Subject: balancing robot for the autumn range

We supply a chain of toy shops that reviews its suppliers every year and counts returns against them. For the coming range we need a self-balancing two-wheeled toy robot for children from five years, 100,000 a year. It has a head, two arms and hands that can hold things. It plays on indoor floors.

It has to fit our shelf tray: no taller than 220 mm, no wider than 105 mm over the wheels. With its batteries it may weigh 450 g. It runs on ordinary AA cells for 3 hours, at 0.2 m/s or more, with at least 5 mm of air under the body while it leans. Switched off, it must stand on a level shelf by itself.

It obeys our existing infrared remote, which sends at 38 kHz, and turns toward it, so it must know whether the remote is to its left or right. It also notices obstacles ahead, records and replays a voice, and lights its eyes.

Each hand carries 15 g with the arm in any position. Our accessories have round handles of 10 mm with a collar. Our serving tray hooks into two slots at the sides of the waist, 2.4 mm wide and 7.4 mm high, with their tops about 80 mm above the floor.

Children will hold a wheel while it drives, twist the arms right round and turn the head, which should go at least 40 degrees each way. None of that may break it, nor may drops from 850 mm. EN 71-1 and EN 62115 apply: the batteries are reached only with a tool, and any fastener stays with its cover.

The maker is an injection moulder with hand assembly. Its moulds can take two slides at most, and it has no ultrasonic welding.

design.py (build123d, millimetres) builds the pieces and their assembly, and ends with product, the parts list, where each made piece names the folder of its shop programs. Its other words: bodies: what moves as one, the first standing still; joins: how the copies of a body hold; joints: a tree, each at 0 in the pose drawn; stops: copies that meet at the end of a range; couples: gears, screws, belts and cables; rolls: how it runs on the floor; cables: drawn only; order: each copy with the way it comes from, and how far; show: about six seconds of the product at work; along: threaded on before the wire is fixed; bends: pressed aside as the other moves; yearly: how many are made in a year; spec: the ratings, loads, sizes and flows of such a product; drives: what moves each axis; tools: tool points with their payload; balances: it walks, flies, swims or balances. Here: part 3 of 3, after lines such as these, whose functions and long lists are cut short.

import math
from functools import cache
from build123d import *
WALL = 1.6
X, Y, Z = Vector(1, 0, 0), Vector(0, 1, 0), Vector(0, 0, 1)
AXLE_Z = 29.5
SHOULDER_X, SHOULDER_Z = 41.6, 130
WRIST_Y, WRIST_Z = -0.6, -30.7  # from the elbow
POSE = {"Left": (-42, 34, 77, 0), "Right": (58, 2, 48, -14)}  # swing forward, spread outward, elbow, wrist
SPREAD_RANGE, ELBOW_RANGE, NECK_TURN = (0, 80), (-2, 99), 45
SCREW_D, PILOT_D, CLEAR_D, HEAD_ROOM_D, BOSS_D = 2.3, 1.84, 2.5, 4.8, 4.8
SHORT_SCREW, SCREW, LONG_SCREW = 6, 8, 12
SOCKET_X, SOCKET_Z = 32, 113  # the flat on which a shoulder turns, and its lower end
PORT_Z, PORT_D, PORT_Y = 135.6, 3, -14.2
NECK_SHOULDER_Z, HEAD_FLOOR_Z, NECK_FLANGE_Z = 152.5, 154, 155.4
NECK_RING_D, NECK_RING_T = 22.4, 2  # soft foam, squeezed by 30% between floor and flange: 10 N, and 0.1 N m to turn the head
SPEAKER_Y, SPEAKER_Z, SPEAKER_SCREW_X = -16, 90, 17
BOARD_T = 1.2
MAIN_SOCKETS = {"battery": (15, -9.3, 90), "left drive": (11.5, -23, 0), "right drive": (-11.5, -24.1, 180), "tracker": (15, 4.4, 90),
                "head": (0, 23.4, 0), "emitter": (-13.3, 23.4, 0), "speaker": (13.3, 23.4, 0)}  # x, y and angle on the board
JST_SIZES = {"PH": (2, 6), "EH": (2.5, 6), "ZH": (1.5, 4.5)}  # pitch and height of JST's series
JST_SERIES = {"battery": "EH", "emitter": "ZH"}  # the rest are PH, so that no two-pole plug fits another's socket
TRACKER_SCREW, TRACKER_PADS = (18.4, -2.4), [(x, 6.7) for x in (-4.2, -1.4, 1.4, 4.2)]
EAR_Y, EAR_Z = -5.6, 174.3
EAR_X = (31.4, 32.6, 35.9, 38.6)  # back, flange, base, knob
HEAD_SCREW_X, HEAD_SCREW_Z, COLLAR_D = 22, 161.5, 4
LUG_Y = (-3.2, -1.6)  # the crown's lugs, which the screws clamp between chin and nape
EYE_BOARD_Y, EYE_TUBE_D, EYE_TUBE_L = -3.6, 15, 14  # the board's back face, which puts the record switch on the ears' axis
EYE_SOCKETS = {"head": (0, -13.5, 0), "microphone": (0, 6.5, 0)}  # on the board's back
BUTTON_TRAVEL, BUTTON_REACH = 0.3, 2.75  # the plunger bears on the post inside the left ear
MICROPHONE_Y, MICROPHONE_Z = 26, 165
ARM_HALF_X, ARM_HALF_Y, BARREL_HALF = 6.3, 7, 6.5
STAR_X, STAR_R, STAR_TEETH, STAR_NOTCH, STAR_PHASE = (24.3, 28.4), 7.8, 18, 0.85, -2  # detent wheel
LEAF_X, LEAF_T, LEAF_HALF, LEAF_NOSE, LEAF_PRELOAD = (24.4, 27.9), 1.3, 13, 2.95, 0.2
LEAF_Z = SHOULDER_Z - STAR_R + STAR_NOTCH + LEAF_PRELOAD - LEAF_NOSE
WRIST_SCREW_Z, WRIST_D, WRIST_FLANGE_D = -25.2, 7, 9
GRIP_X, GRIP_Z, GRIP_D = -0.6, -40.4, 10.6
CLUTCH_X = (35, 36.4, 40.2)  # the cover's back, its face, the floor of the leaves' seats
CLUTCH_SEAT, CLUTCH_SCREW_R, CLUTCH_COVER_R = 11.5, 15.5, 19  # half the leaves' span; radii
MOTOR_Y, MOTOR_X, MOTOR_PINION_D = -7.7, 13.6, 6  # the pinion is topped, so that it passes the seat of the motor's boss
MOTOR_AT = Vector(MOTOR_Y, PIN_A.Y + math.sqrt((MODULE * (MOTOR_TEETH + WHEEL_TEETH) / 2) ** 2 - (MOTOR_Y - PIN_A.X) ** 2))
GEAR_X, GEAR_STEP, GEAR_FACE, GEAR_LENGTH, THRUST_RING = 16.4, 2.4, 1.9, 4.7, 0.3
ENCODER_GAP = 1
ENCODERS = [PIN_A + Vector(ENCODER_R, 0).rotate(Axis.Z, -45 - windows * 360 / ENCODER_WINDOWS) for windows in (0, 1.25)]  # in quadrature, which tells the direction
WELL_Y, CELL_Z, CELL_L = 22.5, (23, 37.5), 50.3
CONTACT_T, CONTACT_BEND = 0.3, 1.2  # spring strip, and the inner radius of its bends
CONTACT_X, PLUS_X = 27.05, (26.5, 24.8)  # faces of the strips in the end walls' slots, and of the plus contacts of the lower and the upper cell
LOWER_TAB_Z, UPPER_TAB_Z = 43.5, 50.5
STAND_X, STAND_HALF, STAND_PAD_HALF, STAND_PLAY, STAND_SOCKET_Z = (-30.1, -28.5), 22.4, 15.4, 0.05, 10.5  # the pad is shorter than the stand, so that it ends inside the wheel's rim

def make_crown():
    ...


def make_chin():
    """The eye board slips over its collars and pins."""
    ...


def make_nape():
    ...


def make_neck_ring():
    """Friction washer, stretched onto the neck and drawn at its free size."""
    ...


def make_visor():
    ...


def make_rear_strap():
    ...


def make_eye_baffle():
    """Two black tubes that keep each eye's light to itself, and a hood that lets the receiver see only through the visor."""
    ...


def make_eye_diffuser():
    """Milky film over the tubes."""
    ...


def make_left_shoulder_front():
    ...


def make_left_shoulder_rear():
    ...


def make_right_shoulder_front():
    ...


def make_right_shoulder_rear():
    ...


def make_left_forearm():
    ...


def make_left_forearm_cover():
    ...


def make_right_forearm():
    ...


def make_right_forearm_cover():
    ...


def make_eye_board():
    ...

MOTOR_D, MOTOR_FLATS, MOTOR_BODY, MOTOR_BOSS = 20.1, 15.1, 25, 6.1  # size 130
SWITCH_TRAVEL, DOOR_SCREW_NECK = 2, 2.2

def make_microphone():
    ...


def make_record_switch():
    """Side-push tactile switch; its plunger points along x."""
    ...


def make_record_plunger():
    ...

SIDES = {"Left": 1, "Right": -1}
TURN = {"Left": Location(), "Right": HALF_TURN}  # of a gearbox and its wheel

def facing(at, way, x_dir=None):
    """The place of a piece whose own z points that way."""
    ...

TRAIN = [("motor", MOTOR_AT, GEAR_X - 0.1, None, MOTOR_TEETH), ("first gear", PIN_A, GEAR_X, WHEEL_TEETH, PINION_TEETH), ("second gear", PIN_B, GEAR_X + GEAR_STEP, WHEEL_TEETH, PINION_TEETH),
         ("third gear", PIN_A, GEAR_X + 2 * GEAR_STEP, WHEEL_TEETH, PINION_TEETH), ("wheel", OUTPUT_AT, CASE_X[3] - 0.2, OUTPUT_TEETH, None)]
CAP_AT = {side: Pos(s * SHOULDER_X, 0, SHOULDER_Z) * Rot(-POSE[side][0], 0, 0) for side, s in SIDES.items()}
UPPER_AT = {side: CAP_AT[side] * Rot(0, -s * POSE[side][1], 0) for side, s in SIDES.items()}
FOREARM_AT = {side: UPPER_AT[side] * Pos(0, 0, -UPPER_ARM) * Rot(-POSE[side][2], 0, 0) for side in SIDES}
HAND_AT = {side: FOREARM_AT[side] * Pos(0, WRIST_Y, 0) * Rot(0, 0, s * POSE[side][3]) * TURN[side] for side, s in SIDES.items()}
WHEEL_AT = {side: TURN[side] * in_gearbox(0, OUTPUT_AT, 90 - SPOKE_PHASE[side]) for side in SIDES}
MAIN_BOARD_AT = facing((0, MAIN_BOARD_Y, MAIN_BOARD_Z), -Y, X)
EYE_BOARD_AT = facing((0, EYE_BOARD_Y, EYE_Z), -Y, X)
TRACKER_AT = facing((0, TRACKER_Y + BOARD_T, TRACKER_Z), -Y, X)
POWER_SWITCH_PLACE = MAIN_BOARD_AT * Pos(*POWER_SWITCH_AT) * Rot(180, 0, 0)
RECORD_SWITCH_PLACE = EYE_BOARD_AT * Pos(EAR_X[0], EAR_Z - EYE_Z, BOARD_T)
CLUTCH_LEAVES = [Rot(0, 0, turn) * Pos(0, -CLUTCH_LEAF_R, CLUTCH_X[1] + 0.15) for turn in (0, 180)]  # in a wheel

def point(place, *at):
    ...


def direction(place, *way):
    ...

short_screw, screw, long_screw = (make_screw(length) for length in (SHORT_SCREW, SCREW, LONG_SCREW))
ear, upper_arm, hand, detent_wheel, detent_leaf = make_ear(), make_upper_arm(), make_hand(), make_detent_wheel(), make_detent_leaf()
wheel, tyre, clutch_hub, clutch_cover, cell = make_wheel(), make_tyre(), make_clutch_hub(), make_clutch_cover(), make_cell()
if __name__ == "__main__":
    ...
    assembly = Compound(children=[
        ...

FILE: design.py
        *[place * wheel for place in WHEEL_AT.values()],  # Wheel
        *[place * tyre for place in WHEEL_AT.values()],  # Tyre
        *[place * clutch_hub for place in WHEEL_AT.values()],  # Clutch hub
        *[place * Pos(0, 0, CLUTCH_X[0]) * clutch_cover for place in WHEEL_AT.values()],  # Clutch cover
        *[place * facing((s * CLUTCH_SCREW_R, 0, CLUTCH_X[0]), -Z) * short_screw for place in WHEEL_AT.values() for s in (1, -1)],  # Clutch screw
        CAP_AT["Left"] * make_left_shoulder_front(),  # Left shoulder front-1
        CAP_AT["Left"] * make_left_shoulder_rear(),  # Left shoulder rear-1
        CAP_AT["Right"] * make_right_shoulder_front(),  # Right shoulder front-1
        CAP_AT["Right"] * make_right_shoulder_rear(),  # Right shoulder rear-1
        *[place * facing((0, ARM_HALF_Y + 1.5, 0), Y) * long_screw for place in CAP_AT.values()],  # Shoulder screw
        *[CAP_AT[side] * facing((min(s * x for x in STAR_X) - s * SHOULDER_X, 0, 0), X, Y) * detent_wheel for side, s in SIDES.items()],  # Detent wheel
        *[turn * facing((LEAF_X[0], 0, LEAF_Z), X, Y) * detent_leaf for turn in TURN.values()],  # Detent leaf
        *[place * seat * detent_leaf for place in WHEEL_AT.values() for seat in CLUTCH_LEAVES],  # Detent leaf
        *[UPPER_AT[side] * TURN[side] * upper_arm for side in SIDES],  # Upper arm
        FOREARM_AT["Left"] * make_left_forearm(),  # Left forearm-1
        FOREARM_AT["Left"] * make_left_forearm_cover(),  # Left forearm cover-1
        FOREARM_AT["Right"] * make_right_forearm(),  # Right forearm-1
        FOREARM_AT["Right"] * make_right_forearm_cover(),  # Right forearm cover-1
        *[FOREARM_AT[side] * facing((-s * 8.3, 0, 0), -s * X) * long_screw for side, s in SIDES.items()],  # Elbow screw
        *[FOREARM_AT[side] * facing((-s * 6, WRIST_Y, WRIST_SCREW_Z), -s * X) * screw for side, s in SIDES.items()],  # Wrist screw
        *[place * hand for place in HAND_AT.values()],  # Hand
        Pos(0, 0, (HEAD_FLOOR_Z + NECK_FLANGE_Z - NECK_RING_T) / 2) * make_neck_ring(),  # Neck ring-1
        Location() * make_crown(),  # Crown-1
        Location() * make_chin(),  # Chin-1
        Location() * make_nape(),  # Nape-1
        Location() * make_visor(),  # Visor-1
        Location() * make_rear_strap(),  # Rear strap-1
        *[facing((s * EAR_X[0], EAR_Y, EAR_Z), s * X) * ear for s in (1, -1)],  # Ear
        *[facing((s * HEAD_SCREW_X, LUG_Y[1] + WALL, HEAD_SCREW_Z), Y) * long_screw for s in (1, -1)],  # Head screw
        EYE_BOARD_AT * make_eye_board(),  # Eye board-1
        EYE_BOARD_AT * Pos(0, 0, BOARD_T) * make_eye_baffle(),  # Eye baffle-1
        EYE_BOARD_AT * Pos(0, 0, BOARD_T + EYE_TUBE_L) * make_eye_diffuser(),  # Eye diffuser-1
        RECORD_SWITCH_PLACE * make_record_switch(),  # Record switch-1
        RECORD_SWITCH_PLACE * make_record_plunger(),  # Record switch plunger-1
        facing((0, MICROPHONE_Y, MICROPHONE_Z), Y) * make_microphone(),  # Microphone-1
    ])


# ---------------------------------------------------------------- the product

def made(name, material="ABS", finish="white plastic", **more):
    return {name: {"folder": name.lower().replace(" ", "_"), "material": material, "finish": finish, **more}}


def bought(name, sold_as, material, finish, grams):
    return {name: {"bought": sold_as, "material": material, "finish": finish, "grams": grams}}


def copies(name, *numbers):
    return [f"{name}-{n}" for n in numbers]


def put(names, way, travel, **more):
    return {"put": [names] if isinstance(names, str) else names, "from": list(way), "travel": travel, **more}


MOTOR_NAME = "small brushed DC motor 130, 6 V, 12500 rpm, knurled shaft, with 100 nF suppression capacitor"
SWITCH_NAME = "slide switch SPDT OS102011MS2Q, 8.6 x 4.3, 2 mm travel, lever 4, 0.1 A"
BUTTON_NAME = "tactile switch EVQPUJ, 4.7 x 3.5 x 1.65, side push, surface mount, 0.3 mm travel"
WHITE = ["Body rear", "Body front", "Battery housing", "Battery door", "Crown", "Chin", "Nape", "Upper arm", "Wheel", "Clutch cover",
         *(f"{side} {piece}" for side in SIDES for piece in ("shoulder front", "shoulder rear", "forearm", "forearm cover"))]
pieces = {}
for entry in [*map(made, WHITE), *(made(name, finish="black plastic") for name in ("Ear", "Eye baffle", "Tracker hood", "Emitter sleeve")), made("Speaker clamp", flexible=True),
              made("Parking stand", finish="black plastic", flexible=True),  # only its finger flexes
              *(made(name, "PC", "#0c0c10 plastic") for name in ("Visor", "Rear strap")),  # smoked, and clear to infrared
              made("Tracker window", "PC"),  # milky, and clear to infrared
              *(made(name, "PA6", "grey plastic") for name in ("Gear case", "Gear cover", "Clutch hub")),
              *(made(name, "acetal (POM)", "ivory plastic") for name in ("Motor pinion", "Compound gear", "Output gear", "Detent wheel")),
              made("Detent leaf", "acetal (POM)", "ivory plastic", flexible=True), made("Hand", "PVC"), made("Tyre", "TPE", "black rubber"), made("Eye diffuser", "PET", "white plastic"),
              made("Half shaft", "bolt steel 23MnB4", "nickel"), made("Neck ring", "foam", "black rubber"),
              made("Upper contact", "spring steel", "nickel"), *(made(f"{name} contact", "spring steel", "nickel", flexible=True) for name in ("Lower", "Bridge")),
              *(made(f"{name} board", "FR4", "green") for name in ("Main", "Eye", "Tracker")),
              bought("Motor", MOTOR_NAME, "steel", "zinc steel", 16.6), bought("Motor shaft", MOTOR_NAME, "steel", "steel", 0.27),
              bought("Power switch", SWITCH_NAME, "zinc steel", "zinc steel", 0.37), bought("Power switch lever", SWITCH_NAME, "pom", "black plastic", 0.04),
              bought("Record switch", BUTTON_NAME, "zinc steel", "zinc steel", 0.06), bought("Record switch plunger", BUTTON_NAME, "pom", "black plastic", 0.01),
              bought("Speaker", "mylar toy speaker 28 mm, 8 ohm, 0.5 W", "zinc steel", "black", 5.5),
              bought("Microphone", "electret microphone 6027 with solder pads, -42 dB", "aluminium", "aluminium", 0.2),
              bought("Obstacle emitter", "infrared LED 3 mm, 940 nm, 20 mA", "epoxy", "black plastic", 0.1),
              bought("Wheel encoder", "reflective optical encoder sensor ITR8307, 3.4 x 2.7", "epoxy", "black plastic", 0.05),
              bought("Cell ribbon", "polyester ribbon 8 mm wide, 75 long", "fabric", "red", 0.1),
              bought("Gear pin", "hardened steel gear pin 2 x 13", "steel", "steel", 0.32)]:
    pieces.update(entry)
for length, names in ((SHORT_SCREW, ["Board", "Clutch"]), (SCREW, ["Body", "Base", "Case", "Cover", "Speaker", "Wrist"]), (LONG_SCREW, ["Mudguard", "Shoulder", "Elbow", "Head"])):
    pieces.update({f"{name} screw": {"bought": f"TAPPING {SCREW_D}x{length}"} for name in names})
pieces.update(bought("Door screw", "captive pan head screw M2.5 x 8 with a neck of 1.9, cross recess", "steel", "nickel", 0.5))
pieces["Door screw"]["threads"] = [{"male": True, "d": 2.5, "pitch": 0.45, "from": [0, 0, -DOOR_SCREW_NECK], "to": [0, 0, -8]}]
pieces.update({"Door screw ring": {"bought": "DIN6799 1.9"}, "Door insert": {"bought": "INSERT M2.5x4"}, "Cell": {"bought": "CELL AA", "grams": 23}})

bodies = {"body": ["Body rear-1"], "stand": ["Parking stand-1"], "power switch": ["Power switch lever-1"], "record button": ["Ear-1", "Record switch plunger-1"],
          "head": ["Crown-1", "Chin-1", "Nape-1", "Visor-1", "Rear strap-1", "Ear-2", *copies("Head screw", 1, 2), "Eye board-1", "Eye baffle-1", "Eye diffuser-1", "Record switch-1", "Microphone-1"]}
# glue is cement on window, visor and strap, and else hot melt, which holds a ribbon at its outer end only
joins = [["Power switch-1", "Main board-1", "solder"], ["Record switch-1", "Eye board-1", "solder"], ["Eye baffle-1", "Eye board-1", "glue"], ["Eye diffuser-1", "Eye baffle-1", "glue"],
         ["Microphone-1", "Nape-1", "glue"], ["Obstacle emitter-1", "Emitter sleeve-1", "glue"], ["Emitter sleeve-1", "Body front-1", "glue"], ["Door insert-1", "Battery housing-1", "press"],
         ["Tracker hood-1", "Tracker board-1", "glue"], ["Tracker window-1", "Body front-1", "glue"], ["Visor-1", "Crown-1", "glue"], ["Rear strap-1", "Crown-1", "glue"], ["Nape-1", "Chin-1", "press"],
         *([f"{name} contact-{n}", "Battery housing-1", "press"] for name in ("Upper", "Lower", "Bridge") for n in (1, 2)),
         *([f"Cell ribbon-{n}", "Battery housing-1", "glue"] for n in (1, 2))]
joints = [{"name": "neck", "type": "hinge", "on": "body", "moves": "head", "at": [0, 0, HEAD_FLOOR_Z], "axis": [0, 0, 1], "range": [-NECK_TURN, NECK_TURN], "holds_by": ["Neck ring-1", "Chin-1"]},
          {"name": "record button", "type": "slide", "on": "head", "moves": "record button", "at": [EAR_X[0], EAR_Y, EAR_Z], "axis": [-1, 0, 0], "range": [0, BUTTON_TRAVEL],
           "holds_by": ["Record switch plunger-1", "Record switch-1"]},
          {"name": "power switch", "type": "slide", "on": "body", "moves": "power switch", "at": point(POWER_SWITCH_PLACE, 0, 0, 4), "axis": [-1, 0, 0], "range": [0, SWITCH_TRAVEL],
           "holds_by": ["Power switch lever-1", "Power switch-1"]},
          {"name": "stand", "type": "slide", "on": "body", "moves": "stand", "at": [sum(STAND_X) / 2, 0, STAND_SOCKET_Z], "axis": [0, -1, 0], "range": [0, 2 * STAND_HALF], "loose": True,
           "holds_by": ["Parking stand-1", "Battery housing-1"]}]
stops = [{"joint": "neck", "at": s * NECK_TURN, "between": ["Nape-1", "Body front-1"]} for s in (1, -1)]
stops.append({"joint": "record button", "at": BUTTON_TRAVEL, "between": ["Record switch plunger-1", "Record switch-1"]})
couples, drives, tools, arm_groups = [], [], [], []
for n, (side, s) in enumerate(SIDES.items(), 1):
    name, (swing, spread, elbow, wrist) = side.lower(), POSE[side]
    gears = [f"Motor pinion-{n}", *copies("Compound gear", 3 * n - 2, 3 * n - 1, 3 * n), f"Output gear-{n}"]
    for (stage, at, x, _, _), gear in zip(TRAIN, gears):
        bodies[f"{name} {stage}"] = [gear]
        joints.append({"name": f"{name} {stage}", "type": "hinge", "on": "body", "moves": f"{name} {stage}", "at": point(TURN[side], x, at.X, at.Y), "axis": [1, 0, 0]})
    for k in range(len(TRAIN) - 1, 0, -1):
        couples.append({"follows": f"{name} {TRAIN[k - 1][0]}", "drive": f"{name} {TRAIN[k][0]}", "ratio": -TRAIN[k][3] / TRAIN[k - 1][4], "between": [gears[k - 1], gears[k]]})
    bodies[f"{name} motor"].append(f"Motor shaft-{n}")
    bodies[f"{name} wheel"] += [f"Half shaft-{n}", f"Clutch hub-{n}"]
    bodies[f"{name} rim"] = [f"Wheel-{n}", f"Tyre-{n}", f"Clutch cover-{n}", *copies("Clutch screw", 2 * n - 1, 2 * n), *copies("Detent leaf", 2 * n + 1, 2 * n + 2)]
    joints.append({"name": f"{name} clutch", "type": "hinge", "on": f"{name} wheel", "moves": f"{name} rim", "at": [s * CLUTCH_X[2], 0, AXLE_Z], "axis": [1, 0, 0],
                   "holds_by": [f"Detent leaf-{2 * n + 1}", f"Clutch hub-{n}"]})
    # 0.7 mN m at best efficiency and 1.9 at the driver's 0.57 A limit, through 118 to 1 at 66%; the speed is that on a level floor
    drives.append({"joint": f"{name} wheel", "by": [f"Motor-{n}", f"Motor shaft-{n}"], "rated": 0.05, "peak": 0.14, "speed": 510, "brake": False})
    joins += [[f"Motor pinion-{n}", f"Motor shaft-{n}", "press"], [f"Output gear-{n}", f"Half shaft-{n}", "press"], [f"Clutch hub-{n}", f"Half shaft-{n}", "press"], [f"Tyre-{n}", f"Wheel-{n}", "press"],
              [f"Detent wheel-{n}", f"{side} shoulder front-1", "press"], *([sensor, f"Gear case-{n}", "glue"] for sensor in copies("Wheel encoder", 2 * n - 1, 2 * n))]
    cap_front, cap_rear, forearm, cover = (f"{side} {piece}-1" for piece in ("shoulder front", "shoulder rear", "forearm", "forearm cover"))
    bodies.update({f"{name} shoulder": [cap_front, cap_rear, f"Shoulder screw-{n}", f"Detent wheel-{n}"], f"{name} upper arm": [f"Upper arm-{n}"],
                   f"{name} forearm": [forearm, cover, f"Elbow screw-{n}", f"Wrist screw-{n}"], f"{name} hand": [f"Hand-{n}"]})
    joints += [{"name": f"{name} swing", "type": "hinge", "on": "body", "moves": f"{name} shoulder", "at": [s * SOCKET_X, 0, SHOULDER_Z], "axis": [-1, 0, 0],
                "holds_by": [f"Detent leaf-{n}", f"Detent wheel-{n}"], "after": {f"{name} spread": 34 - spread}},
               {"name": f"{name} spread", "type": "hinge", "on": f"{name} shoulder", "moves": f"{name} upper arm", "at": point(CAP_AT[side], 0, 0, 0), "axis": direction(CAP_AT[side], 0, -s, 0),
                "range": [end - spread for end in SPREAD_RANGE], "holds_by": [cap_rear, f"Upper arm-{n}"], "after": {f"{name} swing": 60 - swing}},
               {"name": f"{name} elbow", "type": "hinge", "on": f"{name} upper arm", "moves": f"{name} forearm", "at": point(FOREARM_AT[side], 0, 0, 0), "axis": direction(FOREARM_AT[side], -1, 0, 0),
                "range": [end - elbow for end in ELBOW_RANGE], "holds_by": [cover, f"Upper arm-{n}"]},
               {"name": f"{name} wrist", "type": "hinge", "on": f"{name} forearm", "moves": f"{name} hand", "at": point(HAND_AT[side], 0, 0, WRIST_Z), "axis": direction(HAND_AT[side], 0, 0, s),
                "holds_by": [cover, f"Hand-{n}"]}]
    tools.append({"on": f"Hand-{n}", "at": point(HAND_AT[side], GRIP_X, 0, GRIP_Z), "payload_kg": 0.015})
    inward, back = direction(FOREARM_AT[side], -s, 0, 0), direction(CAP_AT[side], 0, 1, 0)
    arm_groups.append({"group": f"{name} arm", "steps": [
        {"put": [forearm]}, put([f"Upper arm-{n}", f"Hand-{n}"], inward, 25), put(cover, inward, 20), put([f"Elbow screw-{n}", f"Wrist screw-{n}"], inward, 20),
        put(cap_front, -Vector(back), 25), put(cap_rear, back, 25), put(f"Shoulder screw-{n}", back, 20), put(f"Detent wheel-{n}", -s * X, 10)]})


def gear_steps(n, out):
    first, second, third = copies("Compound gear", 3 * n - 2, 3 * n - 1, 3 * n)
    return [put(copies("Gear pin", 2 * n - 1, 2 * n), out, 20), put(first, out, 20), put(second, out, 20), put(third, out, 20),
            {"group": f"output {n}", "steps": [{"put": [f"Half shaft-{n}"]}, put(f"Output gear-{n}", -out, 25)]}, put(f"@output {n}", out, 25),
            put(f"Gear cover-{n}", out, 25), put(copies("Cover screw", 2 * n - 1, 2 * n), out, 15)]


order = [
    *({"group": f"motor {n}", "steps": [{"put": [f"Motor-{n}", f"Motor shaft-{n}"]}, put(f"Motor pinion-{n}", s * X, 12)]} for n, s in ((1, 1), (2, -1))),
    {"group": "right case", "steps": [{"put": ["Gear case-2"]}, put(copies("Wheel encoder", 3, 4), X, 20)]},
    {"group": "drive", "steps": [{"put": ["Gear case-1"]}, put(copies("Wheel encoder", 1, 2), -X, 20), put("@motor 1", -X, 30), put("@motor 2", -X, 30), put("@right case", -X, 30),
                                 put("Case screw-1", X, 30), put("Case screw-2", -X, 30), *gear_steps(1, X), *gear_steps(2, -X)]},
    {"group": "chassis", "steps": [{"put": ["Battery housing-1"]}, put("Door insert-1", Z, 10), *(put(copies(f"{name} contact", 1, 2), -Z, 40) for name in ("Upper", "Lower", "Bridge")),
                                   put(copies("Cell ribbon", 1, 2), -Z, 40), put("@drive", Z, 40)]},
    {"group": "tracker", "steps": [{"put": ["Tracker board-1"]}, put("Tracker hood-1", -Y, 10)]},
    {"group": "emitter", "steps": [{"put": ["Emitter sleeve-1"]}, put("Obstacle emitter-1", -Y, 12)]},
    {"group": "main board", "steps": [{"put": ["Main board-1"]}, put(["Power switch-1", "Power switch lever-1"], Y, 10)]},
    {"group": "rear", "steps": [{"put": ["Body rear-1"]}, put("@main board", -Y, 30), put(copies("Board screw", 1, 2, 3, 4), -Y, 30)]},
    *arm_groups,
    {"put": ["Body front-1"]}, put("Tracker window-1", -Y, 15), put(["Speaker-1", "@emitter", "@tracker"], Y, 30), put("Speaker clamp-1", Y, 30),
    put([*copies("Board screw", 5, 6), *copies("Speaker screw", 1, 2)], Y, 30),
    put("@chassis", Y, 50), put(copies("Detent leaf", 1, 2), Y, 30), put("@left arm", Y, 40), {"put": ["@right arm"], "path": [[0, 9, 0], [-3, 0, 0], [0, 110, 0]]},
    put("@rear", Y, 60), put([*copies("Body screw", *range(1, 7)), *copies("Mudguard screw", 1, 2)], Y, 40), put(copies("Base screw", 1, 2), X, 20), put(copies("Base screw", 3, 4), -X, 20),
    *({"group": f"wheel {n}", "steps": [{"put": [f"Wheel-{n}"]}, put(f"Clutch hub-{n}", -s * X, 15), put(copies("Detent leaf", 2 * n + 1, 2 * n + 2), -s * X, 15), put(f"Clutch cover-{n}", -s * X, 15),
                                        put(copies("Clutch screw", 2 * n - 1, 2 * n), -s * X, 15), put(f"Tyre-{n}", s * X, 20)]} for n, s in ((1, 1), (2, -1))),
    put("@wheel 1", X, 20), put("@wheel 2", -X, 20), put("Neck ring-1", Z, 10),
    {"group": "eyes", "steps": [{"put": ["Eye board-1"]}, put(["Record switch-1", "Record switch plunger-1"], -Y, 10), put("Eye baffle-1", -Y, 10), put("Eye diffuser-1", -Y, 10)]},
    {"group": "face", "steps": [{"put": ["Chin-1"]}, put("@eyes", Y, 25)]},
    {"group": "nape", "steps": [{"put": ["Nape-1"]}, put("Microphone-1", -Y, 20)]},
    {"group": "crown", "steps": [{"put": ["Crown-1"]}, {"put": ["Visor-1"], "path": [[0, 0, -3], [0, -30, 0]]}, {"put": ["Rear strap-1"], "path": [[0, 0, -1.7], [0, 40, 0]]}]},
    put("@face", -Y, 60), put("@nape", Y, 40), put(copies("Ear", 1, 2), Z, 25), put("@crown", Z, 40), put(copies("Head screw", 1, 2), Y, 40),
    {"group": "door", "steps": [{"put": ["Battery door-1"]}, put("Door screw-1", -Z, 15), put("Door screw ring-1", -X, 10)]},
    {"put": copies("Cell", 1, 3), "path": [[0, 0, -7.5], [-0.5, 0, 0], [0, 0, -32]]}, put(copies("Cell", 2, 4), -Z, 30), put("@door", -Z, 15), put("Parking stand-1", -Y, 62)]


def lead(d, colour, out, points, into, on=()):
    """A wire that leaves its terminal along out and enters the other along into. on: the bodies of its points, if not the robot's body."""
    points = [Vector(p) for p in points]
    ways = [Vector(out), *((b - a).normalized() + (c - b).normalized() for a, b, c in zip(points, points[1:], points[2:])), Vector(into)]
    return {"d": d, "finish": f"{colour} plastic", "through": [[body, list(p), list(way.normalized())] for body, p, way in zip(on or ["body"] * len(points), points, ways)]}


def loom(d, colours, out, starts, points, ends, into, on=()):
    """Wires that run side by side, each from its own terminal to its own pin."""
    return [lead(d, colour, out, [start, *(Vector(p) + X * (d + 0.05) * (k - (len(colours) - 1) / 2) for p in points), end], into, on)
            for k, (colour, start, end) in enumerate(zip(colours, starts, ends))]


def main_plug(name, pin=0.0):
    """The mouth of a socket, so many pitches from its middle."""
    (x, y, turn), (pitch, height) = MAIN_SOCKETS[name], JST_SIZES[JST_SERIES.get(name, "PH")]
    return point(MAIN_BOARD_AT * Pos(x, y, BOARD_T) * Rot(0, 0, turn), pin * pitch, 0, height)


def eye_plug(name, pin):
    (x, y, _), (pitch, height) = EYE_SOCKETS[name], JST_SIZES["PH"]
    return point(EYE_BOARD_AT, x + pin * pitch, y, -height)


def pins(plug, name, count):
    return [plug(name, k - (count - 1) / 2) for k in range(count)]


def plus_tab(side):
    return PLUS_X[1] + CONTACT_T / 2, side * WELL_Y, UPPER_TAB_Z - 1.2


def minus_tab(side):
    return CONTACT_X + CONTACT_T + 0.3, side * WELL_Y, LOWER_TAB_Z - 1.5


# Electrics
#   6 V: four AA cells in series (a bridge in each well, one link across), red and black leads to J1, then a MOSFET whose gate the power switch pulls low,
#        a 1.5 A resettable fuse, a diode against a reversed supply and a 7.5 V clamp; 1.5 A at most. A reversed cell makes no contact
#   3.3 V: low-dropout LP38693 on the main board, 0.5 A at most, for controller, gyro, voice memory, amplifier, eyes and sensors
#   wheel motors: one bridge of the DRV8833C each, limited to 0.57 A, by two 26 AWG leads from J2 (left) and J3 (right)
#   wheel encoders: two to a wheel, their lamps in series; lamp, two counts and ground in a 4-core lead from J2 and J3 to four analogue inputs of the controller,
#        which sets each count's threshold midway between its levels over web and window
#   tracker board: 3.3 V and its two receivers' outputs in 4 cores from J4; obstacle emitter: a pair from J6; speaker: a pair from the amplifier at J7
#   eye board: 8 cores from J5 through the neck, for the eyes, the remote's receiver, the record button and the microphone, whose pair plugs into the eye board, its case on the black lead
#   no plug does harm in another's socket: J1 is a JST EH, J6 a ZH and J7 a PH, and the drives' J2 and J3 have the same pin-out
#   there are no brakes and no stop button: the power switch cuts the drives
#   leads to the boards are 60 mm longer than drawn, so that the shells open with them plugged in; hot melt relieves their soldered ends; plugs aren't drawn
POWER_WIRE, SIGNAL_WIRE, ENCODER_LEAD, ENCODER_LINK = 1.1, 0.7, 1.4, 1
cables = [
    lead(POWER_WIRE, "red", Y, [plus_tab(-1), (22.6, -16.4, 52.5), (17, -14.8, 59), (10, -12.5, 65.5), (9, -5, 80), (13, 1, 93), main_plug("battery", -0.5)], Y),
    lead(POWER_WIRE, "black", Z, [minus_tab(1), (27.5, 23, 48), (24, 24.4, 53), (17, 20.8, 54), (10, 16.7, 60.4), (4, 11, 70), (3, 3, 80), (9, 0, 95), main_plug("battery", 0.5)], Y),
    lead(POWER_WIRE, "yellow", Z, [minus_tab(-1), (27.5, -21.8, 48), (24.8, -15.6, 57), (24.2, -9.4, 62.9), (24.2, 0, 63.8), (24.2, 10.6, 62.4), (24.4, 18, 56), plus_tab(1)], Y - 2 * Z),
    *loom(SIGNAL_WIRE, ["red", "black", "white", "green"], Y + 2 * Z, [point(TRACKER_AT, *pad, 0) for pad in TRACKER_PADS], [(0, -14, 67), (0, -7, 80), (2, -4, 97), (9, -1, 107)],
          pins(main_plug, "tracker", 4), Y),
    *loom(SIGNAL_WIRE, ["blue", "yellow"], Y + Z, [(x, SPEAKER_Y + 3.7, SPEAKER_Z + 8.9) for x in (-1.8, 1.8)], [(5, -6, 112), (11, -1, 125)], pins(main_plug, "speaker", 2), Y),
    *loom(SIGNAL_WIRE, ["black", "white"], Y, [(x, PORT_Y + 5, PORT_Z) for x in (-1.25, 1.25)], [(-7, -1.5, 132.6)], pins(main_plug, "emitter", 2), Y),
    *loom(SIGNAL_WIRE, ["white", "yellow", "orange", "blue", "green", "brown", "black", "red"], -Y, pins(main_plug, "head", 8), [(0, 2.5, 134), (0, 1.4, 142), (0, 5.6, 150), (0, 7.8, 157.5)],
          pins(eye_plug, "head", 8), -Y, ["body"] * 4 + ["head"] * 2),
    *loom(SIGNAL_WIRE, ["red", "black"], -Y, [(x, MICROPHONE_Y - 2.7, MICROPHONE_Z) for x in (-1.2, 1.2)], [(0, 12, 173)], pins(eye_plug, "microphone", 2), -Y, ["head"] * 3)]
for side, s in SIDES.items():
    def turned_to(*points):
        return [(s * x, s * y, z) for x, y, z in points]

    plug, terminal_x = f"{side.lower()} drive", MOTOR_X - MOTOR_BODY - 1.6
    first, second = ([(GEAR_X - ENCODER_GAP - 4, at.X, at.Y + row) for row in (1, -1)] for at in ENCODERS)
    cables += [
        lead(POWER_WIRE, "red", Z, [*turned_to((terminal_x, MOTOR_Y, MOTOR_AT.Y + 6.6), (-9.5, -6, 66)), (s * 1, -s * 3, 73), (s * 7.5, 1, 81), main_plug(plug, -1.5)], Y),
        lead(POWER_WIRE, "black", s * Y, [*turned_to((terminal_x, MOTOR_Y + 1, MOTOR_AT.Y - 6.6), (terminal_x, -2.6, 47), (terminal_x, -1.5, 53), (-12.6, -1.6, 60), (-8, -2, 67)),
                                         (0, -s * 1, 76), (s * 5, 2.5, 82.5), main_plug(plug, -2.5)], Y),
        lead(ENCODER_LINK, "grey", -s * X, turned_to(first[1], (8, -2.3, 36.8), second[1]), s * X),
        lead(ENCODER_LEAD, "grey", -s * X, [*turned_to(second[0], (6.2, -7.6, 39), (4, -12, 40.7), (4, -15.6, 44), (5, -16.6, 52), (5.4, -16.5, 61), (6, -11, 69)), (s * 11, -1, 78), main_plug(plug, 1)], Y)]

product = {
    "name": "Self-balancing two-wheeled toy robot", "yearly": 100000, "balances": True,  # the balancing program is no part of this design
    "pieces": pieces, "bodies": bodies, "joins": joins, "joints": joints, "stops": stops, "couples": couples, "drives": drives, "tools": tools, "cables": cables, "order": order,
    "bends": [*([f"Detent leaf-{n}", f"Detent wheel-{n}"] for n in (1, 2)), *([f"Detent leaf-{2 * n + k}", f"Clutch hub-{n}"] for n in (1, 2) for k in (1, 2)),
              ["Parking stand-1", "Battery housing-1"]],
    "rolls": {"along": [0, -1, 0], "wheels": [["left wheel", "Tyre-1"], ["right wheel", "Tyre-2"]]},
    "show": [{"light": True, "seconds": 0.5},
             {"move": {"roll": 150, "neck": 30, "left swing": 80, "left spread": -15, "right elbow": 35}, "seconds": 2},
             {"move": {"neck": -30, "right swing": 80, "right spread": 45, "right wrist": 90, "left elbow": -55, "left wrist": -90}, "seconds": 1.5},
             {"move": {"roll": 0, "neck": 0, **{f"{side.lower()} {joint}": 0 for side in SIDES for joint in ("swing", "spread", "elbow", "wrist")}}, "seconds": 2}],
    "spec": {"size": [None, None, 200], "grams": 370, "volts": 6, "watts": 2, "run_hours": 3, "use": "toy", "drop_mm": 850},
}
